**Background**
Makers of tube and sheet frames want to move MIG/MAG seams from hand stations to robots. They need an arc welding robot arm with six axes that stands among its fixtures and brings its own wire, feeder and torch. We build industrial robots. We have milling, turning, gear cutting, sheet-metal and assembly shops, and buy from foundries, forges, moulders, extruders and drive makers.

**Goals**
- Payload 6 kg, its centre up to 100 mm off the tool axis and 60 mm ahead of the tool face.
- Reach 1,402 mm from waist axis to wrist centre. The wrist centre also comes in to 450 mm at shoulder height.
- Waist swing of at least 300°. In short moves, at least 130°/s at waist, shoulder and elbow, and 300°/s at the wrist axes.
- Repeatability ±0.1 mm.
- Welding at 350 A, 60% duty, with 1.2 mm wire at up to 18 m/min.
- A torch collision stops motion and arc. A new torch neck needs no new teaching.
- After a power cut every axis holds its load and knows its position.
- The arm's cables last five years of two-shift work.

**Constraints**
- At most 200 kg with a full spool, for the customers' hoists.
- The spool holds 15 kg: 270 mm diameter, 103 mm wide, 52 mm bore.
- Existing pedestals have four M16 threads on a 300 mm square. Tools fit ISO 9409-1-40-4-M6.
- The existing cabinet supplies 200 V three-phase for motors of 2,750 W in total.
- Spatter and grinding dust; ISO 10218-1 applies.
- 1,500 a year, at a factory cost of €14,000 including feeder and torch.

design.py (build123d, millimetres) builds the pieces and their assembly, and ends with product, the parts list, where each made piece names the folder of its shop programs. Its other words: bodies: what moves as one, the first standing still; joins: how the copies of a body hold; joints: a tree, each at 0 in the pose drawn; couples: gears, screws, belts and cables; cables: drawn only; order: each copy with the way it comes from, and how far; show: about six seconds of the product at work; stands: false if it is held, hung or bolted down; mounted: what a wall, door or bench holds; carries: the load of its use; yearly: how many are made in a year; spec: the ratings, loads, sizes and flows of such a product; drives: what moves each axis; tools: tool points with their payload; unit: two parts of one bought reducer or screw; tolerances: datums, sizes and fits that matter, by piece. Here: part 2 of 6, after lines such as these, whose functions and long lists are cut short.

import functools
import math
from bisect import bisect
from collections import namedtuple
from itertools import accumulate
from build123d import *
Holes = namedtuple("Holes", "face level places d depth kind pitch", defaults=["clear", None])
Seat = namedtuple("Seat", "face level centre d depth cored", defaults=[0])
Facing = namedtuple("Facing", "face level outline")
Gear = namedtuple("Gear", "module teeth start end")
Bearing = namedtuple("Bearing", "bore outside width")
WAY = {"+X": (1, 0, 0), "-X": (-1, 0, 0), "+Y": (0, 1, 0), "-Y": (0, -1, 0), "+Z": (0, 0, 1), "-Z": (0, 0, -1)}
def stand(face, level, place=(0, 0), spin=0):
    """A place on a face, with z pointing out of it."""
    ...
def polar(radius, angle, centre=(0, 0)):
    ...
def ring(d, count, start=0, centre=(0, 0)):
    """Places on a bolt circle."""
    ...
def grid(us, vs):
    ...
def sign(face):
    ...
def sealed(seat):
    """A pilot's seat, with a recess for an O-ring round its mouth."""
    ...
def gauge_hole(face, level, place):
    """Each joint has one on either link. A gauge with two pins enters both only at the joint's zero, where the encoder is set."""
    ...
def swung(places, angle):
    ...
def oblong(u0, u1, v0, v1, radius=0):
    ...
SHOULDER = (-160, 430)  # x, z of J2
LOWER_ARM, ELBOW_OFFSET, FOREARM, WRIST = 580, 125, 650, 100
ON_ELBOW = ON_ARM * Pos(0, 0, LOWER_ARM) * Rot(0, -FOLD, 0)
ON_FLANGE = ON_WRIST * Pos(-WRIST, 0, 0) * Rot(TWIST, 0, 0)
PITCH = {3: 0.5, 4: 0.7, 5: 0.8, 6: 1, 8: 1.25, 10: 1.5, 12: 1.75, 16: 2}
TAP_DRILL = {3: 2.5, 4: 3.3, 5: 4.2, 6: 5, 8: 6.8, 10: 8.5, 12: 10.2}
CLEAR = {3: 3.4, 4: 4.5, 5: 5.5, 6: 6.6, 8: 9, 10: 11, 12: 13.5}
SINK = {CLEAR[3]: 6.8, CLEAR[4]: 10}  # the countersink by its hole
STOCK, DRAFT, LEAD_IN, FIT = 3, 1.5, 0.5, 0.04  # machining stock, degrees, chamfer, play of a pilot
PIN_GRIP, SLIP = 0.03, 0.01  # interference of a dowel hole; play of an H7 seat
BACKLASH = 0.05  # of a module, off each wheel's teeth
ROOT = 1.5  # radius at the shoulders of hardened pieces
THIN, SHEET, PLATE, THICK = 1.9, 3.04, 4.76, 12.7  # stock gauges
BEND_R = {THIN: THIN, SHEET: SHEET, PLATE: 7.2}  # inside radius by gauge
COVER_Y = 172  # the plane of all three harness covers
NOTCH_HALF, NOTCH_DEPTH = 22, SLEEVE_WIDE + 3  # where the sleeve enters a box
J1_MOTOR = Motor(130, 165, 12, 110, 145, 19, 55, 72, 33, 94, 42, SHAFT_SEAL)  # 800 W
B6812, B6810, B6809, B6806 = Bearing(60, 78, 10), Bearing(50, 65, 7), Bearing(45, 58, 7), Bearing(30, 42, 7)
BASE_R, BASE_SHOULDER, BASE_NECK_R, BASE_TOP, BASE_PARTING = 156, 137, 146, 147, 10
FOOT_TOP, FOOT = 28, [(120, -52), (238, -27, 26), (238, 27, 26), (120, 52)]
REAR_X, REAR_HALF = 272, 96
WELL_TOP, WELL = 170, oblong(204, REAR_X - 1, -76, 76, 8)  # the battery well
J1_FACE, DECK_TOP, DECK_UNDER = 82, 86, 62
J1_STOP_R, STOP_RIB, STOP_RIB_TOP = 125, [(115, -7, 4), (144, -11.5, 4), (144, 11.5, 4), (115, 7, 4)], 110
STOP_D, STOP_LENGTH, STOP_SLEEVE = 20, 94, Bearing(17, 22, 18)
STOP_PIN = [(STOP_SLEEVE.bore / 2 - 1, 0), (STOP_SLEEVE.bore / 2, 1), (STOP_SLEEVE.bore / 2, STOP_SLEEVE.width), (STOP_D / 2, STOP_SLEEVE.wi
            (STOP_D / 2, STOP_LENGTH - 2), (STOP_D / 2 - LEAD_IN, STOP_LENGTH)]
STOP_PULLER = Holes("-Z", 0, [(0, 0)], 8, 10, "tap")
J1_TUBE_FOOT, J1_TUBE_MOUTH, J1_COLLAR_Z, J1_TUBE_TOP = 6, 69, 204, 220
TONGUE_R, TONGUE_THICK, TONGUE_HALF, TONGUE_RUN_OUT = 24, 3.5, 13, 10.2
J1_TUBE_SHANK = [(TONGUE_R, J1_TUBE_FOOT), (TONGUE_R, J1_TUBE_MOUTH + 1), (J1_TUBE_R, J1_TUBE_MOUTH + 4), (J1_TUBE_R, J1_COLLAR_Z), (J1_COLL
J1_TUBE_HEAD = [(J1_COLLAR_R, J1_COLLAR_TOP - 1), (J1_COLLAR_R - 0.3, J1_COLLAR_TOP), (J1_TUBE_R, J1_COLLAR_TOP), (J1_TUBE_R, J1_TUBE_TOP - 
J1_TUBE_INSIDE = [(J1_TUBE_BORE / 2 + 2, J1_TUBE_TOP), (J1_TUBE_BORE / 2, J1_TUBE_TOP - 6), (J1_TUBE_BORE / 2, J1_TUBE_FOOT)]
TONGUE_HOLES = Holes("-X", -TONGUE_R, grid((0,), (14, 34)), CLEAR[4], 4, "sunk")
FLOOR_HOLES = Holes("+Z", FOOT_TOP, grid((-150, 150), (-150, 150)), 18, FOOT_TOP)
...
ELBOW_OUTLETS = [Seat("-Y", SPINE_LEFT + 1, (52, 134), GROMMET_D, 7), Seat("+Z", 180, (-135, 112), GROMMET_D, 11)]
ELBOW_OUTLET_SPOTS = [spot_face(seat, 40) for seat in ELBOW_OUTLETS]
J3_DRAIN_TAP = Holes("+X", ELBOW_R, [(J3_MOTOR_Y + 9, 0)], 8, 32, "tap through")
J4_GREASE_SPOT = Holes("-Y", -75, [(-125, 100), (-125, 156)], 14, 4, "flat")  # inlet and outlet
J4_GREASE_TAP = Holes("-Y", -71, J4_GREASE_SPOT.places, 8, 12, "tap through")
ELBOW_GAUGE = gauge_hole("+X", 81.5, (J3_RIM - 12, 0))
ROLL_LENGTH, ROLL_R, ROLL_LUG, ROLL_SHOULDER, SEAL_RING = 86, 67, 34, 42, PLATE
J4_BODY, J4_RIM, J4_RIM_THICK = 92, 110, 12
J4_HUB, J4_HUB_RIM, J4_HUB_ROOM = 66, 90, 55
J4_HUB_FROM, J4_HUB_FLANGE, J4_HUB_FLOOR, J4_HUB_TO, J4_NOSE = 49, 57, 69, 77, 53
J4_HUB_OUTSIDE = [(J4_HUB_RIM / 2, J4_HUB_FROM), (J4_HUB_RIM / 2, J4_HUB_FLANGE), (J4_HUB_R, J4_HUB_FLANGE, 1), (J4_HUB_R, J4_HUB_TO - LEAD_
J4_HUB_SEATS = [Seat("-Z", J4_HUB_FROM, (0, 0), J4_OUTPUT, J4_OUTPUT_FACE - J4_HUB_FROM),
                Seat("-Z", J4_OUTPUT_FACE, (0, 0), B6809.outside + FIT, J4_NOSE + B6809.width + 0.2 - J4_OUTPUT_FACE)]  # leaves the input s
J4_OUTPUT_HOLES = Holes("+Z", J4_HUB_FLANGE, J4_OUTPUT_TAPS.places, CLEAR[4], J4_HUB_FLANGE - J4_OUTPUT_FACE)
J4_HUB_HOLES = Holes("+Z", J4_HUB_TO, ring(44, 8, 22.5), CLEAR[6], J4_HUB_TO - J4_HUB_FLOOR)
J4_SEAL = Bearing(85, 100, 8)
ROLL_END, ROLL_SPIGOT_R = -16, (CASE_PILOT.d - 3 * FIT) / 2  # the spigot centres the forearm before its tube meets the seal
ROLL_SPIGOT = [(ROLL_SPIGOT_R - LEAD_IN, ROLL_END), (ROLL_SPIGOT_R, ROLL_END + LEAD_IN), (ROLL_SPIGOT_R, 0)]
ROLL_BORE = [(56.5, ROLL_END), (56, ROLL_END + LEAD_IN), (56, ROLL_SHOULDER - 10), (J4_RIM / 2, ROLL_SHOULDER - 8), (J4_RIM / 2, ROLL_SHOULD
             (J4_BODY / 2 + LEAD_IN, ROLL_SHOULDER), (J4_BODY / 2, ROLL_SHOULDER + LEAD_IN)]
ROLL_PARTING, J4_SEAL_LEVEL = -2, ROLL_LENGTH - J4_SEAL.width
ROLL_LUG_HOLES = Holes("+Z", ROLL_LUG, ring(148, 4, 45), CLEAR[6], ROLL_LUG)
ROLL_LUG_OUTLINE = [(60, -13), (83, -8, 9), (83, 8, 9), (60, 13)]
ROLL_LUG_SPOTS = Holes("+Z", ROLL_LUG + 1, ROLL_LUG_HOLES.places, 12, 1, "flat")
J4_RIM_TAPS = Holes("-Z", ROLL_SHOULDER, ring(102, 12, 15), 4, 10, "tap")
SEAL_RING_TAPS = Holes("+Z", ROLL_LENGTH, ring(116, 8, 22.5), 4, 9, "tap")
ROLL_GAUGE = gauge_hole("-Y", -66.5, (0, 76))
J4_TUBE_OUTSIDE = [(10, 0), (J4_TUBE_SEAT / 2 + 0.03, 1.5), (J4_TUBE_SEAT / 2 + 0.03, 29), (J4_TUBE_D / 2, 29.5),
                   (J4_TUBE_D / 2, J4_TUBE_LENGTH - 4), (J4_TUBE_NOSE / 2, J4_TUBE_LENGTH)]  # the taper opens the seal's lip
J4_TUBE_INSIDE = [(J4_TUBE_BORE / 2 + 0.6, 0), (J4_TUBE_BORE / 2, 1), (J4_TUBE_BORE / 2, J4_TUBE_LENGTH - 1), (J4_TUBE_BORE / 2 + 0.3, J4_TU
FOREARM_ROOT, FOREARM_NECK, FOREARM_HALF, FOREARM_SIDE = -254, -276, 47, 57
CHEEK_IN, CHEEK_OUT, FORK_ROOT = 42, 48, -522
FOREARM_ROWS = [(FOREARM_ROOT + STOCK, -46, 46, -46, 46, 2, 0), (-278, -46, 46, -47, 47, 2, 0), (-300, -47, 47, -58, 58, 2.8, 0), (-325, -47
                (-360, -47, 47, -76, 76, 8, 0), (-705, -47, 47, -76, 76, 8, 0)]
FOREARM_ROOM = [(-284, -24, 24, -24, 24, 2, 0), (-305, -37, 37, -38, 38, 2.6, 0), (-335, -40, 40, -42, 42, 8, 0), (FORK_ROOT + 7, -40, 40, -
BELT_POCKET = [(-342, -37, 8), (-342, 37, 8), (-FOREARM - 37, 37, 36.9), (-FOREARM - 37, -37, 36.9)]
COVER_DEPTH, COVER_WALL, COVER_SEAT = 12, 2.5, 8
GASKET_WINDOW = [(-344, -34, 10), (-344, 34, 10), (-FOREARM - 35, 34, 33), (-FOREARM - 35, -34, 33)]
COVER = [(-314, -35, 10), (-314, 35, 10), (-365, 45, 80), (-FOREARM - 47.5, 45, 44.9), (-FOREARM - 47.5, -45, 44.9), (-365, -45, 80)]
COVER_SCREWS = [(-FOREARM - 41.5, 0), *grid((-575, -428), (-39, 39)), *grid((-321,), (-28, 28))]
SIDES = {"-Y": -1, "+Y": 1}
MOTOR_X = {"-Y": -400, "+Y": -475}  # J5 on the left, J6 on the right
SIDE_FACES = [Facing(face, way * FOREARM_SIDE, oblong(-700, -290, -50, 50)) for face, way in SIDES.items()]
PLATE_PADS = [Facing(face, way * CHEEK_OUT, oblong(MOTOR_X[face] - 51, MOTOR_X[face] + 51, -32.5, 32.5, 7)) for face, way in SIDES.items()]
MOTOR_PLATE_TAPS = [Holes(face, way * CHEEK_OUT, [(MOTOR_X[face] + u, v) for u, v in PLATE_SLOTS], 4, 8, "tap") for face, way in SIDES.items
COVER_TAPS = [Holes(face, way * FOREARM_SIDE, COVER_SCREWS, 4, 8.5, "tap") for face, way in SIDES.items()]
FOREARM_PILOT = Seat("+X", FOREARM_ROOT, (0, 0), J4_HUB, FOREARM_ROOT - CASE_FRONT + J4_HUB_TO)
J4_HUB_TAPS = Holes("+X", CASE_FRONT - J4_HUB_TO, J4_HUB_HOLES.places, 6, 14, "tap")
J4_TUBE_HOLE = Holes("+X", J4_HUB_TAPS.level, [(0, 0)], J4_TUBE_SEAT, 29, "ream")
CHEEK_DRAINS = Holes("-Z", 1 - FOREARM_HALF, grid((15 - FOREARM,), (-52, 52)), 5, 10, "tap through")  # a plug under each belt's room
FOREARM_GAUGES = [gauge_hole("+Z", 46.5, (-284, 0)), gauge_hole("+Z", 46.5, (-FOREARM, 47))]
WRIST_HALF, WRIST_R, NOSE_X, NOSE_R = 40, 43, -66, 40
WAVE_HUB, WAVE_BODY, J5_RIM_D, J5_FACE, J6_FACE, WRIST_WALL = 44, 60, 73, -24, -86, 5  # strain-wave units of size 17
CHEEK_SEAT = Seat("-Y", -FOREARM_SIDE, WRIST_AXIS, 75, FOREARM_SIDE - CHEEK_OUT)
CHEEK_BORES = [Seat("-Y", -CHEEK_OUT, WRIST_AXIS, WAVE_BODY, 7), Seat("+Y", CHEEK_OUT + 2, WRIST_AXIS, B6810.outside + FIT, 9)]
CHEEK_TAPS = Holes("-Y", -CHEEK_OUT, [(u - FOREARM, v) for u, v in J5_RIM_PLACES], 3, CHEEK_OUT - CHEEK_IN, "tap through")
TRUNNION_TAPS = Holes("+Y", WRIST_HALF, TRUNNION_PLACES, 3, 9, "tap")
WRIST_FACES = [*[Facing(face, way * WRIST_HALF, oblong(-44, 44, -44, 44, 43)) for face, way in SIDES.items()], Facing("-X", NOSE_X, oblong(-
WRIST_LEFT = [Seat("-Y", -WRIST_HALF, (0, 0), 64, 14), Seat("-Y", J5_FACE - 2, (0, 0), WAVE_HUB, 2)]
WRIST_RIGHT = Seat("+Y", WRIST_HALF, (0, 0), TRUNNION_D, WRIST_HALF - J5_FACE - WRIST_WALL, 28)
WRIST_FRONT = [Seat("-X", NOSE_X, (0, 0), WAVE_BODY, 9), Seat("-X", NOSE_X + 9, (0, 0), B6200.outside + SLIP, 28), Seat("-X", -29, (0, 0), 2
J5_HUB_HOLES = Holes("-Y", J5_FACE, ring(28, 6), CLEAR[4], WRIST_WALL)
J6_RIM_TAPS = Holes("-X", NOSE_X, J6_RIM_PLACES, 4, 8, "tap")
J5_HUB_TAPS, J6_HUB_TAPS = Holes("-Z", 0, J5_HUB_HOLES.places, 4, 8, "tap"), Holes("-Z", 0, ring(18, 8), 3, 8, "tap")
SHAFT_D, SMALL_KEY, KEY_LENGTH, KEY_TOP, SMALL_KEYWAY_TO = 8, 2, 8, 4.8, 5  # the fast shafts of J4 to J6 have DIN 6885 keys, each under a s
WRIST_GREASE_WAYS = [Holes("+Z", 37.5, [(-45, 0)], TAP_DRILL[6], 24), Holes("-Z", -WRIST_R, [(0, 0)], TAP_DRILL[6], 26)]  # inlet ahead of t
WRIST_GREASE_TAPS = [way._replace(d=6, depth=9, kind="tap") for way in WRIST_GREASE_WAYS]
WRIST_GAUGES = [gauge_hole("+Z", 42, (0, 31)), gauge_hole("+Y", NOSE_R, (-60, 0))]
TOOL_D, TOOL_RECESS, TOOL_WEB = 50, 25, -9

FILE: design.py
TOOL_TAPS = Holes("+Z", 0, ring(40, 4, 45), 6, 9, "tap")
TOOL_DOWEL = Holes("+Z", 0, [(0, 20)], 6 - PIN_GRIP, 6, "ream")
TOOL_GAUGE = gauge_hole("+X", 28, (0, -10.5))
J6_HUB_HOLES = Holes("+Z", TOOL_WEB, J6_HUB_TAPS.places, CLEAR[3], WRIST + J6_FACE + TOOL_WEB)

# ---------------------------------------------------------------- torch
ON_TOOL = ON_FLANGE * stand("-X", 0)
TORCH_OFFSET = 137
ON_TORCH = ON_FLANGE * stand("-X", 0, (0, TORCH_OFFSET))
ADAPTER_D, ADAPTER_THICK, ADAPTER_FLAT = 56, 18, 21
HOLDER_D, HOLDER_BORE, HOLDER_FROM, HOLDER_TO, HOLDER_FLAT = 64, 36, 20, 73, 29
ADAPTER = [(12, -4), ((TOOL_RECESS - FIT) / 2, -3.5), ((TOOL_RECESS - FIT) / 2, 0), (ADAPTER_D / 2, 0), (ADAPTER_D / 2, ADAPTER_THICK - 1), (ADAPTER_D / 2 - 1, ADAPTER_THICK)]
ADAPTER_HOLES = Holes("-Z", 0, TOOL_TAPS.places, CLEAR[6], ADAPTER_THICK)
ADAPTER_DOWEL = Holes("-Z", 0, TOOL_DOWEL.places, 6.03, 7, "ream")
HOLDER = [(HOLDER_D / 2 - 1, HOLDER_FROM), (HOLDER_D / 2, HOLDER_FROM + 1), (HOLDER_D / 2, HOLDER_TO - 1), (HOLDER_D / 2 - 1, HOLDER_TO)]
HOLDER_PAD = Facing("+Y", HOLDER_FLAT, oblong(-15, 15, HOLDER_FROM - 1, HOLDER_TO + 1))
BRACKET_TOP, BRACKET_HALF = TORCH_OFFSET - HOLDER_FLAT, 12.5
ADAPTER_SLOT = Facing("-Y", -ADAPTER_FLAT, oblong(-BRACKET_HALF - FIT, BRACKET_HALF + FIT, -7, ADAPTER_THICK + 7, 5.5))  # keys the bracket
BRACKET = [(-1, ADAPTER_FLAT), (-1, 84, 6), (-24, 84, 7), (-24, BRACKET_TOP), (-88, BRACKET_TOP, 3), (-88, 68, 5), (-32, 66, 8), (-17, 50, 8), (-17, ADAPTER_FLAT)]
ADAPTER_TAPS = Holes("-Y", -ADAPTER_FLAT, grid((-6, 6), (9,)), 5, 10, "tap")
BRACKET_ROOT = Holes("+Z", 78, [(-z, x) for x, z in ADAPTER_TAPS.places], CLEAR[5], 78 - ADAPTER_FLAT)
HOLDER_TAPS = Holes("+Y", HOLDER_FLAT, grid((0,), (42, 62)), 6, 12, "tap through")
HOLDER_SET = Holes("-Y", -HOLDER_D / 2, grid((0,), (34, 58)), 6, 15, "tap through")
BRACKET_LEG = Holes("-Z", 77, [(-z, x) for x, z in HOLDER_TAPS.places], CLEAR[6], BRACKET_TOP - 77)
BRACKET_SINKS = [Holes("+Z", 84, BRACKET_ROOT.places, 10, 6, "flat"), Holes("-Z", 65, BRACKET_LEG.places, 11, 12, "flat")]
# The current runs through a copper tube, which two bushes hold clear of the shock sensor
SENSOR_BACK, SENSOR_END, SENSOR_BORE = 18, 137, 20
BUSH_RIM, BUSH_FLANGE, BUSH_LENGTH = 23.5, 3, 20
SOCKET_R, SOCKET_LENGTH, SOCKET_BRAZE, NECK_FOOT, NECK_FLANGE, NECK_FLOOR = 18, 23, 12, 10, 6, 2
# The swan neck is three tubes: the live copper, a glass-fibre sleeve, and a steel jacket that touches nothing live
NECK_D, NECK_WALL, NECK_STRAIGHT, NECK_R, NECK_ANGLE, NECK_END = 15, 2.5, 48, 80, 40, 48
NECK_SLEEVE_WALL, JACKET_WALL = 1, 1
JACKET_D = NECK_D + 2 * (NECK_SLEEVE_WALL + JACKET_WALL)
NECK_COLLAR = Bearing(JACKET_D - 2 * JACKET_WALL, 20, 5)
JACKET_FROM, JACKET_END = NECK_FOOT - NECK_FLOOR + NECK_COLLAR.width, NECK_END - 4.5
NECK_BORE, BRAZE_GAP, BOOT_STRETCH = NECK_D - 2 * NECK_WALL, 0.1, 0.4
TUBE_D, TUBE_BACK, TUBE_FRONT = 16, -7, SENSOR_END + BUSH_FLANGE + SOCKET_BRAZE
TUBE_THREAD = (TUBE_D, 1.5, 25)
CURRENT_TUBE = [(TUBE_D / 2 - 1, TUBE_BACK), (TUBE_D / 2, TUBE_BACK + 1), (TUBE_D / 2, TUBE_FRONT - LEAD_IN), (TUBE_D / 2 - LEAD_IN, TUBE_FRONT)]
NECK_FOOT_OUTSIDE = [(SOCKET_R, 0), (SOCKET_R, NECK_FLANGE), (10, NECK_FLANGE), (10, NECK_FOOT)]
SOCKET_RING_SEAT = Holes("+Z", SOCKET_LENGTH, [(0, 0)], 14, 1.2, "flat")
# Dowels clock holder, sensor, socket and neck, so that a new neck has the old one's tool point; the one behind the socket is ceramic
# The holder's bore already centres the sensor, so a diamond pin clocks it
DOWEL_D, DOWEL_DEPTH, DOWEL_LENGTH, NECK_CIRCLE = 4, 5, 10, 28
HOLDER_DOWEL = Holes("+Z", HOLDER_TO, [(23, 0)], DOWEL_D - PIN_GRIP, DOWEL_DEPTH, "ream to point")
SOCKET_PIN = Holes("-Z", 0, ring(NECK_CIRCLE, 1, 90), DOWEL_D + PIN_GRIP, DOWEL_DEPTH - 0.5, "ream to point")
SOCKET_DOWELS = Holes("+Z", SOCKET_LENGTH, ring(NECK_CIRCLE, 2, 90), DOWEL_D - PIN_GRIP, DOWEL_DEPTH, "ream")
NECK_TAPS = Holes("+Z", SOCKET_LENGTH, ring(NECK_CIRCLE, 2), 4, 12, "tap")
NECK_HOLES = Holes("-Z", 0, NECK_TAPS.places, CLEAR[4], NECK_FLANGE)
NECK_DOWELS = Holes("-Z", 0, SOCKET_DOWELS.places, DOWEL_D + PIN_GRIP, NECK_FLANGE + 1, "ream")
ON_SOCKET = ON_TORCH * Pos(0, 0, SENSOR_END + BUSH_FLANGE)
ON_NECK = ON_SOCKET * Pos(0, 0, SOCKET_LENGTH + NECK_FLOOR)
ON_TIP = ON_NECK * Pos(0, NECK_R, NECK_STRAIGHT) * Rot(-NECK_ANGLE, 0, 0) * Pos(0, -NECK_R, NECK_END)
TIP_COLLAR, NOZZLE_THREAD, TIP_SEAT, NOZZLE_END = 26, (18, 1, 14), 52, 95
TIP_SHOULDER, TIP_RELIEF, TIP_THREAD = 2, 5, (12, 1, 20)  # for the insulator
DIFFUSER_AT, DIFFUSER = TIP_COLLAR + NOZZLE_THREAD[2], Bearing(9.1, 17.8, 5)
GAS_HOLES = [Holes(face, 5, [(0, level)], 2.2, 10) for face, level in (("+X", 33), ("+Y", 36.5))]
TIP_TAP = Holes("+Z", TIP_SEAT, [(0, 0)], 6, 10, "tap through")
GAS_WAY = Holes("-Z", -10, [(0, 0)], 6.5, 48, "flat")  # round the liner
TIP_HOLDER = [(4.5, -10), (4.95, -9.5), (4.95, 0), (NECK_D / 2, 0), (NECK_D / 2, TIP_SHOULDER), (5.3, TIP_SHOULDER), (5.3, TIP_RELIEF), (6, TIP_RELIEF),
              (6, TIP_THREAD[2] - 1), (5, TIP_THREAD[2]), (5, DIFFUSER_AT - 1), (4.5, DIFFUSER_AT - 0.5), (4.5, TIP_SEAT)]

# ---------------------------------------------------------------- feeder and reel
FOOT_PIN, FOOT_WIDE, SHELF_HALF, SHELF_LENGTH, SHELF_EDGE, SHELF_PIN = 25, 40, 62, 284, 26, (-124, -16)
SHELF_TILT = math.degrees(math.atan2(FEET[0][1] - FEET[1][1], FEET[1][0] - FEET[0][0]))
ON_SHELF = ON_ELBOW * Pos(FEET[0][0], 0, FEET[0][1] + FOOT_PIN) * Rot(0, SHELF_TILT, 0) * Pos(-SHELF_PIN[0], 0, -SHELF_PIN[1])
SHELF_PINS = [SHELF_PIN, (SHELF_PIN[0] + math.dist(*FEET), SHELF_PIN[1])]
SHELF_SIDE_HOLES = [Holes(face, way * SHELF_HALF, SHELF_PINS, CLEAR[6], SHEET) for face, way in SIDES.items()]
SHELF_SPARE_HOLES = [holes._replace(places=grid((-82, -40, 2, 87, 129), SHELF_PIN[1:])) for holes in SHELF_SIDE_HOLES]  # for cable ties
FOOT_HALF = SHELF_HALF - SHEET
FOOT_EAR, FOOT_CORNER = 9, 10
CLINCH_SHANK = 8.7  # of an M6 self-clinching nut
FOOT_SIDE_HOLES = [Holes(face, way * FOOT_HALF, [(0, FOOT_PIN)], CLINCH_SHANK, PLATE) for face, way in SIDES.items()]
FEEDER_HOLES = Holes("-Z", -SHEET, grid((-90, 66), (-30, 34)), CLEAR[6], SHEET + THICK)
FEEDER_PAD = oblong(-126, 82, -46, 50, 6)
WIRE_LINE, FEEDER_FRONT, FEEDER_BACK = (26, 112), -138, 84
# The gearhead's pinion turns both lower rolls, and each of these the upper roll that a sprung arm presses on the wire
FEED_PINION, FEED_GEAR, FEED_X, FEEDER_FACE, ARM_POCKET, SHOULDER_D, SHOULDER_LENGTH = Gear(1, 28, 0.1, 5), Gear(1, 40, 0.1, 5), -7, 16, 4, 8, 16
ROLL_PITCH_R, ROLL_SPAN = FEED_GEAR.module * FEED_GEAR.teeth / 2, FEED_GEAR.module * (FEED_PINION.teeth + FEED_GEAR.teeth) / 2
FEED_AXIS, ENDS = (FEED_X, WIRE_LINE[1] - ROLL_PITCH_R), {"front": -1, "rear": 1}
ROLL_PINS = Holes("+Y", FEEDER_FACE, [(FEED_X + way * ROLL_SPAN, FEED_AXIS[1]) for way in ENDS.values()], 6, 12)
PRESSURE_PINS = ROLL_PINS._replace(places=[(x, z + 2 * ROLL_PITCH_R) for x, z in ROLL_PINS.places])
ARM_PIVOTS = Holes("+Y", ARM_POCKET, [(FEED_X + way * 9, 152) for way in ENDS.values()], 6, 12)
KNOB_TAPS = Holes("+Z", WIRE_LINE[1] + 18, [(FEED_X + way * 68, WIRE_LINE[0] + 2) for way in ENDS.values()], 6, 11)
SPRING_WIRE, SPRING_D, SPRING_TURNS, SPRING_SEAT, KNOB_Z = 1.2, 9, 4.5, 144, 164  # 27 free and 20 fitted: 45 N, which pinch the wire with 105 N
PRESSURE_ARM = [(1, 160, 7), (1, 143, 6), (30, 123, 6), (40, 123, 6), (58, 138), (76, 138), (76, SPRING_SEAT), (44, SPRING_SEAT), (17, 160, 6)]  # from the pinion outward
# The brass block, in an insulating coat, takes the welding cable's lug and the gas, and hands both to the torch cable's pin
TORCH_BLOCK, TORCH_BLOCK_BACK, TORCH_BLOCK_UNDER = (8, 44), -96, 76
PIN_THREAD, PIN_STEM, PIN_RINGS, PIN_GAS, PIN_LENGTH = (16, 1.5, 16), 14, (22, 34), 28, 38
LUG_TAP, LUG_THICK, LUG_END = Holes("+Y", TORCH_BLOCK[1], [(-124, 89)], 8, 14), 4, (55, 0, 9)
GAS_VALVE, GAS_PIPE, GAS_BORE = (-20, 22), (FEEDER_FRONT + PIN_GAS, WIRE_LINE[0]), 4
GEARHEAD_HOLES = Holes("-Y", -76, [(-26, 153), (16, 136)], CLEAR[5], 54)
FEEDER_COVER_HOLES = Holes("-Y", -42, [(66, 140), (66, 46)], CLEAR[4], 20)
FEEDER_TAPS = [Holes("-Z", THICK, FEEDER_HOLES.places, 6, 16), Holes("+X", FEEDER_BACK, [WIRE_LINE], 12, 20),
               ROLL_PINS, ARM_PIVOTS, KNOB_TAPS, Holes("-X", -122, [GAS_VALVE], 10, 8), GEARHEAD_HOLES._replace(level=-22, d=5, depth=14),
               FEEDER_COVER_HOLES._replace(level=-22, d=4, depth=13)]
WIND_R, WIND_PITCH, WIND_FROM, WIND_START = 23.5, 64, 22, 200
FEED_MOTOR = stand("-X", -42, (-52, 132)) * Rot(12, 0, 0)
REEL_AT = (42, 535)
ON_REEL = stand("-Y", STAND_Y, REEL_AT)
STAND_LEFT, STAND_RIGHT, STAND_FLANGE, STAND_FLANGES = -122, 70, 32, (-290, -70)
OUTLET_ANGLE, OUTLET_AT, OUTLET_EDGES, OUTLET = 45, 240, (-136, -18), (-84, 66)
ON_OUTLET = ON_REEL * Rot(0, 0, OUTLET_ANGLE) * stand("+X", OUTLET_AT, OUTLET)
OUTLET_PLATE, OUTLET_THICK, OUTLET_HIGH, OUTLET_WINDOW = (80, 60), 8, 98, 30
OUTLET_HOLES = Holes("+Z", OUTLET_THICK, ring(56, 2), CLEAR[5], OUTLET_THICK)
TAB_HOLES = Holes("+X", OUTLET_AT, [(OUTLET[0] + u, OUTLET[1] + v) for u, v in OUTLET_HOLES.places], CLEAR[5], PLATE)
CONDUIT_HOLE = Holes("+Z", OUTLET_THICK, [(0, 0)], 12.5, OUTLET_THICK)
CONDUIT_END = 86
STAND_HOLES, STAND_NIPPLE = [[(x - REEL_AT[0], z - REEL_AT[1]) for x, z in holes.places] for holes in (STAND_TAPS, J1_GREASE_TAP)]
STAND_WEB, NIPPLE_ROOM = (STAND_LEFT + 14, STAND_RIGHT - 14), 16
OUTLET_ARM = swung([(OUTLET_AT - 20, OUTLET_EDGES[0]), (OUTLET_AT - 20, OUTLET_EDGES[1])], OUTLET_ANGLE)
REEL_STAND = [(STAND_WEB[0], -310), (-94, -377, 6), (10, -377, 6), (STAND_WEB[1], -310), (STAND_WEB[1], -10, 10), *OUTLET_ARM, (0, 60, 20), (STAND_WEB[0], 20, 30)]
SPINDLE_HOLES = Holes("-Z", 0, ring(56, 3, 90), CLEAR[8], PLATE)
SPINDLE_FLANGE = 9.5
SPINDLE_TAPS = Holes("-Z", 0, SPINDLE_HOLES.places, 8, SPINDLE_FLANGE)
GUARD_R, GUARD_DEPTH = 158, 108
GUARD_WALL, GUARD_FLOOR = 2, 2.4
LIMITER = Bearing(8.4, 12, 2.5)  # takes the screws' force past the guard's floor
GUARD_HOLES = SPINDLE_HOLES._replace(d=LIMITER.outside)
GUARD_WINDOW = oblong(4, 52, 30, 98, 10)  # clears the wire from every layer and both flanges of the spool
SPOOL_D, SPOOL_BARREL, SPOOL_BORE, SPOOL_WIDTH, SPOOL_AT, COIL_D, DRIVE_PIN = 270, 136, 52, 103, 20, 220, 44.5

# ---------------------------------------------------------------- gaskets: outline, window, size and places of the holes
GASKETS = {"Cover gasket": (COVER, GASKET_WINDOW, CLEAR[4], COVER_SCREWS), "Plate gasket": (CONNECTOR_PLATE, REAR_WINDOW, CLEAR[5], PLATE_TAPS.places),
           "Lid gasket": (BATTERY_LID, WELL_WINDOW, CLEAR[4], LID_TAPS.places), "Turret gasket": (TURRET_BOX, TURRET_BOX_ROOM, CLEAR[5], TURRET_COVER_TAPS.places),
           "Elbow gasket": (ELBOW_BOX, ELBOW_BOX_ROOM, CLEAR[5], ELBOW_COVER_TAPS.places)}


# ================================================================ features
def across(axis, level):
    """The sketch plane across an axis."""
    return {"X": Plane.YZ.offset(level), "Y": Plane.XZ.offset(-level), "Z": Plane.XY.offset(level)}[axis[-1]]


def sketch(outline, plane=Plane.XY):
    """A polygon whose corners are rounded where they name a radius."""
    area = sum(a[0] * b[1] - b[0] * a[1] for a, b in zip(outline, [*outline[1:], outline[0]]))
    with BuildSketch(plane) as drawn:
        Polygon(*[corner[:2] for corner in (outline if area > 0 else outline[::-1])], align=None)
        for u, v, *radius in outline:
            if any(radius):
                fillet(drawn.vertices().sort_by_distance((u, v, 0))[0], radius[0])
    return drawn.sketch


def prism(axis, outline, start, end, taper=0, mode=Mode.ADD):
    way = WAY[("+" if end > start else "-") + axis[-1]]
    face = sketch(outline, across(axis, start)).face()
    return extrude(face if face.normal_at().dot(Vector(way)) > 0 else -face, abs(end - start), taper=taper, mode=mode)


def drafted(axis, outline, low, parting, high, mode=Mode.ADD):
    """A prism with draft both ways from the parting."""
    add(prism(axis, outline, parting, low, DRAFT, Mode.PRIVATE) + prism(axis, outline, parting, high, DRAFT, Mode.PRIVATE), mode=mode)


def turned(profile, axis="Z", centre=(0, 0), mode=Mode.ADD):
    place = stand("+" + axis[-1], 0, centre)
    return revolve(sketch(profile, Plane(place * Plane.XZ.location)), Axis(place.position, WAY["+" + axis[-1]]), mode=mode)


def rod(axis, d, start, end, centre=(0, 0), mode=Mode.ADD):
    return turned(oblong(0, d / 2, start, end), axis, centre, mode)


def boss(axis, d, root, tip, centre=(0, 0), slope=3, mode=Mode.ADD):
    """A round boss, d at its tip, that widens toward its root."""
    return turned([(0, root), (d / 2 + abs(tip - root) * math.tan(math.radians(slope)), root), (d / 2, tip), (0, tip)], axis, centre, mode)


def faced(*pads):
    """Takes the stock off."""
    for face, level, outline in pads:
        prism(face, outline, level, level + sign(face) * 3 * STOCK, mode=Mode.SUBTRACT)


def bored(*seats):
    for seat in seats:
        way, r = sign(seat.face), seat.d / 2
        floor = seat.level - way * seat.depth
        turned([(0, seat.level), (r + LEAD_IN, seat.level), (r, seat.level - way * LEAD_IN), (r, floor), (0, floor)], seat.face, seat.centre, Mode.SUBTRACT)


def drill_depth(holes):
    """How deep the drill's full diameter goes."""
    return holes.depth + {"tap": 2.5 * PITCH.get(holes.d, 0), "ream": 1}.get(holes.kind, 0)


def drill_d(holes):
    if "tap" in holes.kind:
        return holes.d - holes.pitch if holes.pitch else TAP_DRILL[holes.d]
    return holes.d - (0.2 if holes.d < 13 else 0.5) * ("ream" in holes.kind)


def drilled(*patterns):
    for holes in patterns:
        profile = [(0, 0), (holes.d / 2, 0), (holes.d / 2, -holes.depth), (0, -holes.depth)]
        if holes.kind in ("tap", "ream"):
            r, deep = drill_d(holes) / 2, drill_depth(holes)
            profile[3:] = [(r, -holes.depth), (r, -deep), (0, -deep - 0.6 * r)]
        elif holes.kind == "ream to point":
            profile[3] = (0, -holes.depth - 0.3 * drill_d(holes))
        elif holes.kind == "sunk":
            profile[1:2] = [(SINK[holes.d] / 2, 0), (holes.d / 2, (holes.d - SINK[holes.d]) / 2)]
        hole = turned(profile, mode=Mode.PRIVATE)
        with Locations(*[stand(holes.face, holes.level, place) for place in holes.places]):
            add(hole, mode=Mode.SUBTRACT)


def plate(outline, thickness, *holes):
    """A flat piece on z = 0; holes: (diameter, places)."""
    face = sketch(outline)
    with BuildSketch() as blank:
        add(face)
        for d, places in holes:
            with Locations(*places):
                Circle(d / 2, mode=Mode.SUBTRACT)
    extrude(blank.sketch, thickness)


def channel(half, high, thickness):
    """The section of a bent U that stands on v = 0."""
    t, r = math.copysign(thickness, high), BEND_R[thickness]
    return [(-half, high), (-half, 0, r + thickness), (half, 0, r + thickness), (half, high),
            (half - thickness, high), (half - thickness, t, r), (thickness - half, t, r), (thickness - half, high)]


def flank(module, teeth, backlash):
    """Radii along an involute flank of 20 degrees, each with the tooth's half angle there."""
    pitch, pressure = module * teeth / 2, math.radians(20)
    base, root, tip = pitch * math.cos(pressure), pitch - 1.25 * module, pitch + module
    half = (math.pi * module / 2 - backlash) / (2 * pitch) + math.tan(pressure) - pressure
    radii = [root + (tip - root) * k / 5 for k in range(6)]
    return [(r, math.degrees(half - math.tan(a := math.acos(min(base / r, 1))) + a)) for r in radii]


def toothed(gear):
    """A spur gear's rim and disc, with a tooth on +x."""
    side, step = flank(gear.module, gear.teeth, BACKLASH * gear.module), 360 / gear.teeth
    rise, fall = [polar(r, -a) for r, a in side], [polar(r, a) for r, a in side[::-1]]
    with BuildLine() as tooth:
        Spline(*rise)
        Line(rise[-1], fall[0])
        Spline(*fall)
        Line(fall[-1], polar(side[0][0], step - side[0][1]))
    with BuildSketch(Plane.XY.offset(gear.start)) as teeth:
        make_face([Rot(0, 0, k * step) * edge for k in range(gear.teeth) for edge in tooth.edges()])
    extrude(teeth.sketch, gear.end - gear.start, dir=(0, 0, 1))

def small_key(middle, width=SMALL_KEY, mode=Mode.ADD):
    """The key on +x of a fast shaft, or its seat."""
    with BuildSketch(across("X", KEY_TOP - SMALL_KEY)) as key:
        with Locations((0, middle)):
            SlotOverall(KEY_LENGTH, width, rotation=90)
    extrude(key.sketch, SMALL_KEY, dir=WAY["+X"], mode=mode)


def small_keyway(length):
    prism("Z", oblong(0, SMALL_KEYWAY_TO, -SMALL_KEY / 2, SMALL_KEY / 2), 0, length, mode=Mode.SUBTRACT)


def roof(level, way, half=120):
    """What is left off a machined face that stands along the pull, so that its stock has draft."""
    return [(level + way * (STOCK + 1), 0), (level + way, half), (level + way * 30, half), (level + way * 30, -half), (level + way, -half)]


def blend(piece, radius):
    """Rounds the corner in which the last feature met the rest."""
    fillet(piece.edges(Select.NEW), radius)


def section(x, y0, y1, z0, z1, n, mid, slope):
    """The outline across X at x: y0 to y1 wide at height mid, z0 to z1 high. n: 2 an ellipse, 6 nearly square. Both halves lean in by slope."""
    y, half, edges = (y0 + y1) / 2, (y1 - y0) / 2, []
    for high in (z1 - mid, z0 - mid):
        lean = min(slope * abs(high), 0.6 * half)
        turns = [k * math.pi / 400 for k in range(401)]
        rise = [abs(math.sin(t)) ** (2 / n) if 0 < k < 400 else 0 for k, t in enumerate(turns)]
        fine = [(y + (half - lean * r) * math.copysign(abs(math.cos(t)) ** (2 / n), math.cos(t)), mid + high * r) for t, r in zip(turns, rise)]
        run = [0, *accumulate(math.dist(a, b) for a, b in zip(fine, fine[1:]))]
        spots = [(bisect(run, s := run[-1] * k / 16) - 1, s) for k in range(1, 16)]
        inner = [[a + (b - a) * (s - run[i]) / (run[i + 1] - run[i]) for a, b in zip(fine[i], fine[i + 1])] for i, s in spots]
        ways = [Vector(0, -lean, way * high).normalized() * (run[-1] / 16) for way in (1, -1)]
        edges.append(Edge.make_spline([Vector(x, *p) for p in (fine[0], *inner, fine[-1])], ways, parameters=list(range(17)), scale=False))
    return Wire(edges)


def even(rows):
    """Rows at even steps, on curves that pass through the given ones and never overshoot them."""
    steps = [math.hypot(b[0] - a[0], max(abs(v - u) for u, v in zip(a[1:5], b[1:5]))) for a, b in zip(rows, rows[1:])]
    rates = [[(v - u) / h for u, v in zip(a, b)] for a, b, h in zip(rows, rows[1:], steps)]
    slopes = [rates[0], *([2 * p * q / (p + q) if p * q > 0 else 0 for p, q in zip(a, b)] for a, b in zip(rates, rates[1:])), rates[-1]]
    out, count = [], min(max(round(sum(steps) / 15), 12), 36)
    for i in range(count):
        s, k = i * sum(steps) / (count - 1), 0
        while k < len(steps) - 1 and s > steps[k]:
            s, k = s - steps[k], k + 1
        t, h = s / steps[k], steps[k]
        out.append([(1 + 2 * t) * (1 - t) ** 2 * a + t * (1 - t) ** 2 * h * p + t * t * (3 - 2 * t) * b + t * t * (t - 1) * h * q
                    for a, b, p, q in zip(rows[k], rows[k + 1], slopes[k], slopes[k + 1])])
    return out


def body(rows, along, up, draft=DRAFT):
    """A smooth solid through rows (x, y0, y1, z0, z1, n, mid), its X along one axis and its Z along another."""
    rows = even([(*r[:6], r[6] if len(r) > 6 else (r[3] + r[4]) / 2) for r in rows])
    plane = Plane((0, 0, 0), x_dir=WAY[along], z_dir=WAY[up])
    return Solid.make_loft([plane * section(*r, math.tan(math.radians(draft))) for r in rows])


# ================================================================ castings: the skin with its stock, the cored rooms with their prints, then the machining
@functools.cache
def base_skin():
    with BuildPart() as foot:
        drafted("Z", FOOT, -STOCK, BASE_PARTING, FOOT_TOP + 1.5)
        fillet(foot.edges().group_by(Axis.Z)[-1], 4)
    with BuildPart() as skin:
        turned([(0, -STOCK), (BASE_R - 0.5, -STOCK), (BASE_R, BASE_PARTING), (BASE_R - 3, BASE_SHOULDER, 2), (BASE_NECK_R, BASE_SHOULDER, 3), (BASE_NECK_R - 1, BASE_TOP), (0, BASE_TOP)])
        with PolarLocations(0, 4, 45):
            add(foot.part)
        blend(skin, 8)
        drafted("Z", oblong(100, REAR_X + STOCK + 2, -REAR_HALF, REAR_HALF, 6), REAR_UNDER, BASE_PARTING, BASE_SHOULDER - 3)
        prism("Z", WELL, BASE_SHOULDER - 5, WELL_TOP + STOCK, DRAFT)
        blend(skin, 2)
        turned([(0, DECK_TOP), (138, DECK_TOP, 5), (140, BASE_TOP), (0, BASE_TOP)], mode=Mode.SUBTRACT)
        prism("Z", STOP_RIB, DECK_TOP - 1, STOP_RIB_TOP, DRAFT)
    return skin.part


@functools.cache
def base_room():
    with BuildPart() as room:
        prism("X", oblong(-85, 85, REAR_FLOOR, 125, 8), 160, REAR_X - 18)
        fillet(room.edges().filter_by(Axis.X, reverse=True), 2.5)
        turned([(0, -30), (145, -30), (146, -STOCK), (144, DECK_UNDER + 10, 8), (76, DECK_UNDER + 10, 6), (68, DECK_UNDER - STOCK), (0, DECK_UNDER - STOCK)])
        prism("X", oblong(-66, 66, 18, 68, 10), 110, 175)
        prism("X", REAR_WINDOW, REAR_X - 20, REAR_X + 30)
        prism("Z", WELL_WINDOW, 110, WELL_TOP + 20)
        boss("Z", EARTH_SPOT.d - 4, REAR_FLOOR, EARTH_SPOT.level, EARTH_SPOT.places[0], 20, Mode.SUBTRACT)
    return room.part


def make_base():
    with BuildPart() as base:
        add(base_skin())
        add(base_room(), mode=Mode.SUBTRACT)
        faced(BASE_SOLE, BASE_DECK, BASE_REAR, BASE_WELL)
        drilled(DECK_RECESS, BASE_BORE)
        prism("Z", GREASE_CHANNEL, DECK_UNDER, RECESS_TOP, mode=Mode.SUBTRACT)
        bored(BASE_PILOT, BASE_SEAL_SEAT)
        drilled(FLOOR_SPOTS, FLOOR_HOLES, FLOOR_DOWELS, J1_HUB_SINKS, J1_HUB_HOLES, J1_SUMP, J1_OUTLET_TAP, DRAIN_HOLES, PLATE_TAPS, LID_TAPS, BASE_GAUGE)
        drilled(TRAY_SEATS, TRAY_TAPS, EARTH_SPOT, BASE_EARTH_TAP)
        bored(*TRAY_RELIEFS)
    return base.part


def junction_box(outline, left):
    """A box that widens from its cover to the parting, and narrows again beyond it."""
    with BuildPart() as box:
        prism("Y", outline, COVER_Y + STOCK, 0, -1)
        extrude(box.faces().sort_by(Axis.Y)[0], -left, taper=1)
        fillet(box.edges().group_by(Axis.Y)[0], 4)
    return box.part


def notch_outline(top, more=0):
    half, floor = NOTCH_HALF + more, -NOTCH_DEPTH - more
    return [(-half, top), (-half, floor, half - 0.1), (half, floor, half - 0.1), (half, top)]


def sleeve_notch(entry, angle):
    """The way for the harness's sleeve through a junction box's wall."""
    with BuildPart() as notch:
        prism("Y", notch_outline(20), -8, 20)
    return on_cover(entry, angle, 0) * notch.part


def on_cover(entry, angle, inside):
    """A place on a cover's plane, so far along the sleeve from its entry."""
    return stand("+Y", COVER_Y, polar(inside, angle, entry), -90 - angle)


def reducer_pocket(centre, floor, radius, wall_from):
    """The cast pocket round a cycloidal reducer, and the hole for its input."""
    turned([(0, wall_from), (21, wall_from), (20, min(0, floor - 1)), (21, floor), (radius, floor, 4), (radius + 2, floor + 56), (0, floor + 56)], "Y", centre, Mode.SUBTRACT)


@functools.cache
def turret_skin():
    with BuildPart() as skin:
        turned([(0, J2_MOTOR_Y - STOCK), (SHOULDER_R - 0.5, J2_MOTOR_Y - STOCK, 9), (SHOULDER_R, 0), (SHOULDER_R - 3, J2_RIM - 2, 3), (0, J2_RIM - 2)], "Y", SHOULDER)
        add(body(COLUMN, "+Z", "+Y"))
        blend(skin, 8)
        prism("Y", MOTOR_NICHE, J2_MOTOR_Y - STOCK, -100, -2, Mode.SUBTRACT)
        turned(TURRET_DISC)
        blend(skin, 6)
        add(body(GEAR_BULGE, "-Y", "+Z", 0))
        prism("Y", oblong(-70, 70, 190, J1_MOTOR_Z + 2 * STOCK, 5), 0, -167, DRAFT)
        add(junction_box(TURRET_BOX, TURRET_BOX_LEFT))
        turned([(0, 0), (25, 0), (22, 142, 6), (0, 142)], "Y", STOP_BOSS)
        blend(skin, 4)
        boss("Y", 12, 0, 125, STOP_BOSS_RIB, 9)
        boss("Y", 42, -60, TURRET_OUTLET_SPOTS[0].level, TURRET_OUTLETS[0].centre)
        reducer_pocket(SHOULDER, J2_PILOT.level, 83, J2_MOTOR_Y - STOCK)
    return skin.part


@functools.cache
def turret_room():
    with BuildPart() as room:
        turned(DISC_POCKET)
        prism("Z", oblong(-TURRET_R, 0, -20, 20), 0, J1_ROOF, mode=Mode.SUBTRACT)
        prism("Z", GEAR_POCKET, TURRET_UNDER - 8, 198)
        rod("Z", PINION_WELL + 2 * PINION_WELL_WALL, 0, J1_MOTOR_Z, J1_MOTOR_AT, Mode.SUBTRACT)
        prism("Y", TURRET_BOX_ROOM, TURRET_BOX_LEFT + 9, COVER_Y + 30)
        add(sleeve_notch(TURRET_ENTRY, TURRET_ENTRY_ANGLE))
        add(body(COLUMN_ROOM, "+Z", "+Y"))
        rod("Y", TURRET_OUTLETS[0].cored, -50, TURRET_OUTLETS[0].level - 20, TURRET_OUTLETS[0].centre)
        boss("Z", 84, J1_ROOF, J1_COLLAR_Z + 13, slope=15, mode=Mode.SUBTRACT)
        turned([(0, 110), (87, 110), (87, J1_ROOF, 5), (27, J1_ROOF), (27, 225), (0, 225)])
        turned([(0, PINION_WELL_FLOOR), (PINION_WELL / 2, PINION_WELL_FLOOR, 2), (PINION_WELL / 2, J1_MOTOR_Z + 20), (0, J1_MOTOR_Z + 20)], centre=J1_MOTOR_AT)
    return room.part


def make_turret():
    with BuildPart() as turret:
        add(turret_skin())
        add(turret_room(), mode=Mode.SUBTRACT)
        faced(TURRET_SOLE, J1_MOTOR_PAD, J2_MOTOR_PAD, STAND_PAD, TURRET_RIM)
        bored(*J1_PILOT, *J1_SEATS, *J1_MOTOR_SEATS, *J2_MOTOR_SEATS, J2_PILOT, STOP_SOCKET, *TURRET_OUTLETS)
        drilled(J1_RIM_TAPS, J1_MOTOR_TAPS, J2_MOTOR_TAPS, J2_HUB_HOLES, STAND_TAPS, J1_GREASE_TAP, J2_DRAIN_TAP, TURRET_COVER_TAPS, *TURRET_OUTLET_SPOTS)
        drilled(INDEX_TAPS, *TURRET_GAUGES, *BOX_SPOTS, *BOX_TAPS)
    return turret.part


def arm_flange(centre, radius, face):
    """A disc for a reducer, with draft on both faces."""
    with BuildPart() as flange:
        drafted("X", oblong(face - STOCK - 2, face + ARM_FLANGE + 5, centre[1] - 100, centre[1] + 100), -100, 0, 100)
        rod("Y", 2 * radius, face - 10, face + 30, centre, Mode.INTERSECT)
        fillet(flange.edges().filter_by(GeomType.LINE, reverse=True).filter_by_position(Axis.Y, face, face + 30), 4)
    return flange.part


@functools.cache
def lower_arm_skin():
    with BuildPart() as skin:
        add(body(ARM, "+Z", "-X"))
        prism("Z", [(x, y) for y, x in roof(COVER_Y, 1)], 60, 520, mode=Mode.SUBTRACT)
        for centre, r, face in (((0, 0), ARM_FOOT_R, J2_RIM), (ELBOW, ARM_HEAD_R, J3_RIM)):
            add(arm_flange(centre, r, face))
        for _, level, place in BUMPERS:
            boss("X", 28, 0, level, place, 2)
        for place, level, d in ARM_BOSSES:
            boss("Y", d, level + 24, level, place, 15)
            blend(skin, 4)
    return skin.part


@functools.cache
def lower_arm_room():
    with BuildPart() as room:
        add(body(ARM_ROOM, "+Z", "-X"))
        for z in ARM_RIBS:
            prism("X", oblong(60, CHANNEL_FLOOR + 6, z - 4, z + 4, 3), -60, 100, mode=Mode.SUBTRACT)
        for face, level, place in BUMPERS[:3]:
            boss("X", 22, level, level - sign(face) * 27, place, 10, Mode.SUBTRACT)
        prism("Z", [(CHANNEL_X - CHANNEL_HALF, COVER_Y + 30), (CHANNEL_X - CHANNEL_HALF, CHANNEL_FLOOR, 10),
                    (CHANNEL_X + CHANNEL_HALF, CHANNEL_FLOOR, 10), (CHANNEL_X + CHANNEL_HALF, COVER_Y + 30)], -30, 560)
    return room.part


def arm_pocket(end):
    """The cast recess for a reducer, and the grease pocket behind it."""
    pilot, (outline, floor) = ARM_PILOTS[end], ARM_POCKETS[end]
    with BuildPart() as pocket:
        prism("Y", outline, pilot.level, floor, 3)
        fillet(pocket.edges().group_by(Axis.Y)[-1], 5)
        rod("Y", pilot.d - 2 * STOCK, pilot.level - 35, pilot.level + pilot.depth - STOCK, pilot.centre)
    return pocket.part


def arm_posts():
    with BuildPart() as posts:
        for pad in ARM_GREASE_SPOTS:
            boss("Y", POST_D, pad.level - pad.depth - 5, POST_TOP, pad.places[0], 1)
    return posts.part


def make_lower_arm():
    with BuildPart() as arm:
        add([lower_arm_skin(), arm_posts()])
        add([lower_arm_room(), arm_pocket(0), arm_pocket(1)], mode=Mode.SUBTRACT)
        faced(ARM_RIM)
        bored(*ARM_PILOTS)
        drilled(*ARM_FACES, *ARM_RING_SEATS, *ARM_DOWELS, ARM_EARTH_TAP, *ARM_GAUGES)
        drilled(*ARM_SINKS, J2_RIM_HOLES, J3_RIM_HOLES, ARM_COVER_TAPS, *ARM_BOSS_HOLES, *ARM_BOSS_TAPS, *BUMPER_TAPS)
        drilled(*ARM_GREASE_SPOTS, *ARM_GREASE_TAPS, *ARM_GREASE_MOUTHS, RAIL_SPOT, RAIL_TAP)
    return arm.part


@functools.cache
def elbow_housing_skin():
    with BuildPart() as spine:
        drafted("Y", SPINE, SPINE_LEFT, 0, SPINE_RIGHT)
        fillet(spine.edges().filter_by(Plane.XZ).filter_by(lambda edge: abs(edge.center().Y) > 1), 3)
    with BuildPart() as gusset:
        prism("Y", GUSSET, -10, -60, DRAFT)
        prism("Z", GUSSET_SLOPE, 0, ELBOW_OFFSET, mode=Mode.INTERSECT)
    with BuildPart() as rib:
        prism("Y", BOX_RIB, 0, BOX_RIB_END, 1)
        fillet(rib.edges().group_by(Axis.Y)[-1], 3)
        prism("Y", BOX_RIB, 0, -8, 30)
    with BuildPart() as skin:
        add(body(GEAR_CASE, "+X", "-Y"))
        prism("Z", roof(CASE_FRONT, -1), 40, 220, mode=Mode.SUBTRACT)
        prism("Z", roof(CASE_BACK, 1), 40, 220, mode=Mode.SUBTRACT)
        turned([(0, J3_MOTOR_Y - STOCK), (ELBOW_R - 1, J3_MOTOR_Y - STOCK, 4), (ELBOW_R, 0), (ELBOW_R - 6, J3_RIM - 2, 3), (0, J3_RIM - 2)], "Y")
        drafted("Y", ELBOW_WEB, J3_MOTOR_Y + 6, 0, 38)
        add(spine.part)
        drafted("Y", oblong(FEET[0][0] - 24, FEET[0][0] + 24, 190, FEET[0][1] + STOCK + 1, 3), -24, 0, 44)
        add(junction_box(ELBOW_BOX, SPINE_LEFT + 4))
        add([gusset.part, rib.part])
        reducer_pocket((0, 0), J3_PILOT.level, 70, J3_MOTOR_Y - STOCK)
    return skin.part


@functools.cache
def elbow_housing_room():
    with BuildPart() as room:
        prism("Y", ELBOW_BOX_ROOM, 36, COVER_Y + 30)
        rod("X", 140, CASE_FRONT, CASE_BACK + 4, ROLL_AXIS, Mode.SUBTRACT)
        prism("X", oblong(0, 64, 50, 200), CASE_FRONT, CASE_BACK + 4, mode=Mode.SUBTRACT)
        prism("Y", oblong(CASE_BACK + 4, 71, 88, 155, 8), SPINE_LEFT + 7, SPINE_RIGHT - 7)
        add(sleeve_notch(ELBOW_ENTRY, ELBOW_ENTRY_ANGLE))
        rod("X", J4_BEARING_SEAT.cored, CASE_WALL - 5, CASE_BACK + 5, ROLL_AXIS)
        add(body(GEAR_ROOM, "+X", "-Y", 0))
    return room.part


def make_elbow_housing():
    with BuildPart() as housing:
        add(elbow_housing_skin())
        add(elbow_housing_room(), mode=Mode.SUBTRACT)
        faced(CASE_FACE, ELBOW_RIM, *FOOT_PADS)
        prism("Y", J4_MOTOR_PAD, SPINE_LEFT - 2, -80, mode=Mode.SUBTRACT)
        bored(*J3_MOTOR_SEATS, J3_PILOT, *sealed(CASE_PILOT), J4_BEARING_SEAT, J4_TUBE_SEAL_SEAT, *ELBOW_OUTLETS)
        drilled(J3_MOTOR_PAD, J3_MOTOR_TAPS, J3_HUB_HOLES, J4_MOTOR_BORE, J4_MOTOR_TAPS, ROLL_TAPS, ELBOW_COVER_TAPS, *FOOT_TAPS,
                *ELBOW_OUTLET_SPOTS, J4_GREASE_SPOT, J4_GREASE_TAP, J3_DRAIN_TAP, ELBOW_GAUGE)
    return housing.part


@functools.cache
def roll_housing_skin():
    with BuildPart() as skin:
        turned([(54.3, ROLL_END - 2), (63, ROLL_END - 2), (63.5, ROLL_PARTING), (ROLL_R + 1, ROLL_PARTING), (ROLL_R - 1, ROLL_LENGTH + 2),
                (42.5, ROLL_LENGTH + 2), (44, ROLL_SHOULDER - 2), (52.5, ROLL_SHOULDER - 2, 3)])
        for turn in range(45, 360, 90):
            prism("Z", swung(ROLL_LUG_OUTLINE, turn), ROLL_PARTING, ROLL_LUG_SPOTS.level, 2)
    return skin.part

def make_roll_housing():
    with BuildPart() as housing:
        add(roll_housing_skin())
        turned([*ROLL_SPIGOT, (90, 0), (90, ROLL_LENGTH), (J4_BODY / 2, ROLL_LENGTH), *ROLL_BORE[::-1]], mode=Mode.INTERSECT)
        bored(Seat("+Z", ROLL_LENGTH, (0, 0), J4_SEAL.outside, J4_SEAL.width))
        drilled(ROLL_LUG_SPOTS, ROLL_LUG_HOLES, J4_RIM_TAPS, SEAL_RING_TAPS, ROLL_GAUGE)
    return housing.part


@functools.cache
def forearm_skin():
    side, nose = FOREARM_SIDE + 2, -FOREARM - FOREARM_HALF - 2.5
    with BuildPart() as pocket:
        prism("Y", BELT_POCKET, side, CHEEK_OUT + 2, 2)
        for place in COVER_SCREWS[1:5]:
            boss("Y", 10, CHEEK_OUT, side, place, mode=Mode.SUBTRACT)
    with BuildPart() as skin:
        add(body(FOREARM_ROWS, "+X", "-Y"))
        drafted("Y", [(FOREARM_ROOT + 2.5, -60), (FOREARM_ROOT + 2.5, 60), (nose, FOREARM_HALF - 0.5, FOREARM_HALF), (nose, 0.5 - FOREARM_HALF, FOREARM_HALF)], -side, 0, side, Mode.INTERSECT)
        add([pocket.part, Rot(180, 0, 0) * pocket.part], mode=Mode.SUBTRACT)
    return skin.part


@functools.cache
def forearm_room():
    with BuildPart() as room:
        add(body(FOREARM_ROOM, "+X", "-Y", 0))
        for face, way in SIDES.items():
            prism("Y", oblong(MOTOR_X[face] - 34, MOTOR_X[face] + 34, -31.5, 31.5, 4), 0, way * (CHEEK_OUT + 2))
            prism("Y", oblong(MOTOR_X[face] - 34, MOTOR_X[face] + 34, -31.5, 31.5, 4), way * (CHEEK_OUT + 2), way * 80, 3)
    return room.part


def fork_room():
    with BuildPart() as room:
        prism("Z", [(-720, -CHEEK_IN), (FORK_ROOT, -CHEEK_IN, 30), (FORK_ROOT, CHEEK_IN, 30), (-720, CHEEK_IN)], -70, 70)
    return room.part


def make_forearm():
    neck = J4_SEAL.bore / 2
    with BuildPart() as forearm:
        add(forearm_skin())
        add([forearm_room(), fork_room()], mode=Mode.SUBTRACT)
        turned([(0, FOREARM_ROOT), (neck - 1, FOREARM_ROOT), (neck, FOREARM_ROOT - 1), (neck, FOREARM_NECK), (60, FOREARM_NECK), (60, -240), (0, -240)], "X", mode=Mode.SUBTRACT)
        faced(*SIDE_FACES, *PLATE_PADS)
        bored(FOREARM_PILOT, CHEEK_SEAT, *CHEEK_BORES)
        drilled(J4_HUB_TAPS, J4_TUBE_HOLE, *MOTOR_PLATE_TAPS, *COVER_TAPS, CHEEK_TAPS, CHEEK_DRAINS, *FOREARM_GAUGES)
    return forearm.part


@functools.cache
def wrist_body_skin():
    side = WRIST_HALF + 2
    with BuildPart() as skin:
        turned([(0, -side), (WRIST_R - 1.5, -side), (WRIST_R, 0), (WRIST_R - 1.5, side), (0, side)], "Y")
        turned([(0, 0), (NOSE_R - 3, 0), (NOSE_R - 3, -46, 10), (NOSE_R, -53, 10), (NOSE_R, NOSE_X - 2), (0, NOSE_X - 4)], "X")
        blend(skin, 3)
        boss("Y", 56, -side, J5_FACE - 5, mode=Mode.SUBTRACT)
        boss("Y", WRIST_RIGHT.cored, side, J5_FACE + WRIST_WALL + 3, slope=2.5, mode=Mode.SUBTRACT)
    return skin.part


def wrist_body_room():
    with BuildPart() as room:
        turned([(0, -20), (10, -20, 3), (12.5, NOSE_X + 7, 3), (23, NOSE_X + 7, 3), (26, NOSE_X - 100), (0, NOSE_X - 100)], "X")
    return room.part


def make_wrist_body():
    with BuildPart() as wrist:
        add(wrist_body_skin())
        add(wrist_body_room(), mode=Mode.SUBTRACT)
        faced(*WRIST_FACES)
        bored(*WRIST_LEFT, WRIST_RIGHT, *WRIST_FRONT)
        drilled(J5_HUB_HOLES, TRUNNION_TAPS, J6_RIM_TAPS, *WRIST_GREASE_WAYS, *WRIST_GREASE_TAPS, *WRIST_GAUGES)
    return wrist.part


def forearm_cover_hollow():
    with BuildPart() as hollow:
        extrude(offset(sketch(COVER), -COVER_WALL, mode=Mode.PRIVATE), COVER_DEPTH - COVER_WALL, taper=3)
        fillet(hollow.edges().group_by(Axis.Z)[-1], 2.5)
        for place in COVER_SCREWS:
            boss("Z", 14, COVER_DEPTH, 0, place, mode=Mode.SUBTRACT)
    return hollow.part


def make_forearm_cover():
    with BuildPart() as cover:
        prism("Z", COVER, 0, COVER_DEPTH, 3)
        fillet(cover.edges().group_by(Axis.Z)[-1], 5)
        add(forearm_cover_hollow(), mode=Mode.SUBTRACT)
        for place in COVER_SCREWS:
            boss("Z", 8.5, COVER_DEPTH, COVER_SEAT, place, mode=Mode.SUBTRACT)
            boss("Z", CLEAR[4], COVER_SEAT, 0, place, 2, Mode.SUBTRACT)
    return cover.part


# ================================================================ turned pieces
def make_j1_pinion():
    with BuildPart() as pinion:
        toothed(J1_PINION)
        turned([(0, J1_PINION.end - 2), *J1_PINION_HUB, (0, J1_PINION_LENGTH)])
        bored(Seat("+Z", J1_PINION_LENGTH, (0, 0), J1_MOTOR.shaft, J1_PINION_LENGTH))
        prism("Z", oblong(0, KEYWAY_TO, -KEY_W / 2, KEY_W / 2), 0, J1_PINION_LENGTH, mode=Mode.SUBTRACT)
    return pinion.part


def make_j1_wheel():
    shoulder, top, journal = J1_HUB_TOP, J1_WHEEL_TOP, B6812.bore / 2
    with BuildPart() as wheel:
        toothed(J1_WHEEL)
        turned([(0, J1_WHEEL.end - 2), (J1_HUB, J1_WHEEL.end), (J1_HUB / 2, J1_WHEEL.end, ROOT), (J1_HUB / 2, shoulder), (journal, shoulder), (journal, top - LEAD_IN), (journal - LEAD_IN, top), (0, top)])
        bored(Seat("+Z", top, (0, 0), J1_INPUT_BORE, top), Seat("-Z", 0, (0, 0), J1_SPIGOT, J1_SPIGOT_DEPTH))
        drilled(J1_WHEEL_HOLES)
    return wheel.part


def tongue_cut():
    """What is cut away round the tongue, whose inside fits the drum."""
    reach = TONGUE_R + 10
    outline = sketch([(-reach, -reach), (reach, -reach, reach - 1), (reach, reach, reach - 1), (-reach, reach)])
    with BuildSketch() as tongue:
        Rectangle(reach, 2 * TONGUE_HALF, align=(Align.MAX, Align.CENTER))
        with Locations(DRUM_AT):
            Circle(DRUM_R, mode=Mode.SUBTRACT)
    with BuildSketch() as cut:
        add(outline)
        add(tongue.sketch, mode=Mode.SUBTRACT)
        fillet(cut.vertices().group_by(Axis.X)[0], TONGUE_RUN_OUT)
    return cut.sketch


def make_j1_cable_tube():
    cut = tongue_cut()
    with BuildPart() as tube:
        turned(J1_TUBE_SHANK + J1_TUBE_HEAD + J1_TUBE_INSIDE)
        extrude(cut, J1_TUBE_MOUTH, WAY["+Z"], mode=Mode.SUBTRACT)
        drilled(TONGUE_HOLES)
    return tube.part


def make_stop_pin():
    with BuildPart() as pin:
        turned([(0, 0), *STOP_PIN, (0, STOP_LENGTH)])
        drilled(STOP_PULLER)
    return pin.part


def make_j4_pinion():
    with BuildPart() as pinion:
        toothed(J4_PINION)
        turned([(0, J4_PINION.end - 2), *J4_PINION_HUB, (0, J4_PINION_LENGTH)])
        bored(Seat("+Z", J4_PINION_LENGTH, (0, 0), SHAFT_D, J4_PINION_LENGTH))
        small_keyway(J4_PINION_LENGTH)
        drilled(J4_PINION_SET)
    return pinion.part


def make_j4_wheel():
    """The wheel is cut on the hollow shaft that leads to the wave generator."""
    with BuildPart() as wheel:
        toothed(J4_WHEEL)
        turned([(0, 0), *J4_WHEEL_OUTSIDE, (0, J4_WHEEL_LENGTH)])
        bored(Seat("-Z", 0, (0, 0), J4_BORE, J4_SOCKET), Seat("+Z", J4_WHEEL_LENGTH, (0, 0), J4_NECK_D, J4_WHEEL_LENGTH - J4_SOCKET))
        drilled(*J4_WHEEL_SETS)
    return wheel.part


def make_j4_hub():
    """Joins the reducer's output ring to the forearm, and carries the front of the input shaft."""
    with BuildPart() as hub:
        turned([(J4_BORE / 2, J4_HUB_FROM), *J4_HUB_OUTSIDE, (J4_BORE / 2, J4_HUB_TO)])
        bored(*J4_HUB_SEATS)
        rod("Z", J4_HUB_ROOM, J4_HUB_FROM, J4_HUB_FLOOR, mode=Mode.SUBTRACT)
        drilled(J4_OUTPUT_HOLES, J4_HUB_HOLES)
    return hub.part


def make_j4_cable_tube():
    with BuildPart() as tube:
        turned(J4_TUBE_OUTSIDE + J4_TUBE_INSIDE[::-1])
    return tube.part


def make_seal_ring():
    with BuildPart() as seal_ring:
        turned(oblong(J4_SEAL.bore / 2 + 1.5, ROLL_R - 1.5, 0, SEAL_RING))
        drilled(Holes("+Z", SEAL_RING, SEAL_RING_TAPS.places, CLEAR[4], SEAL_RING))
    return seal_ring.part
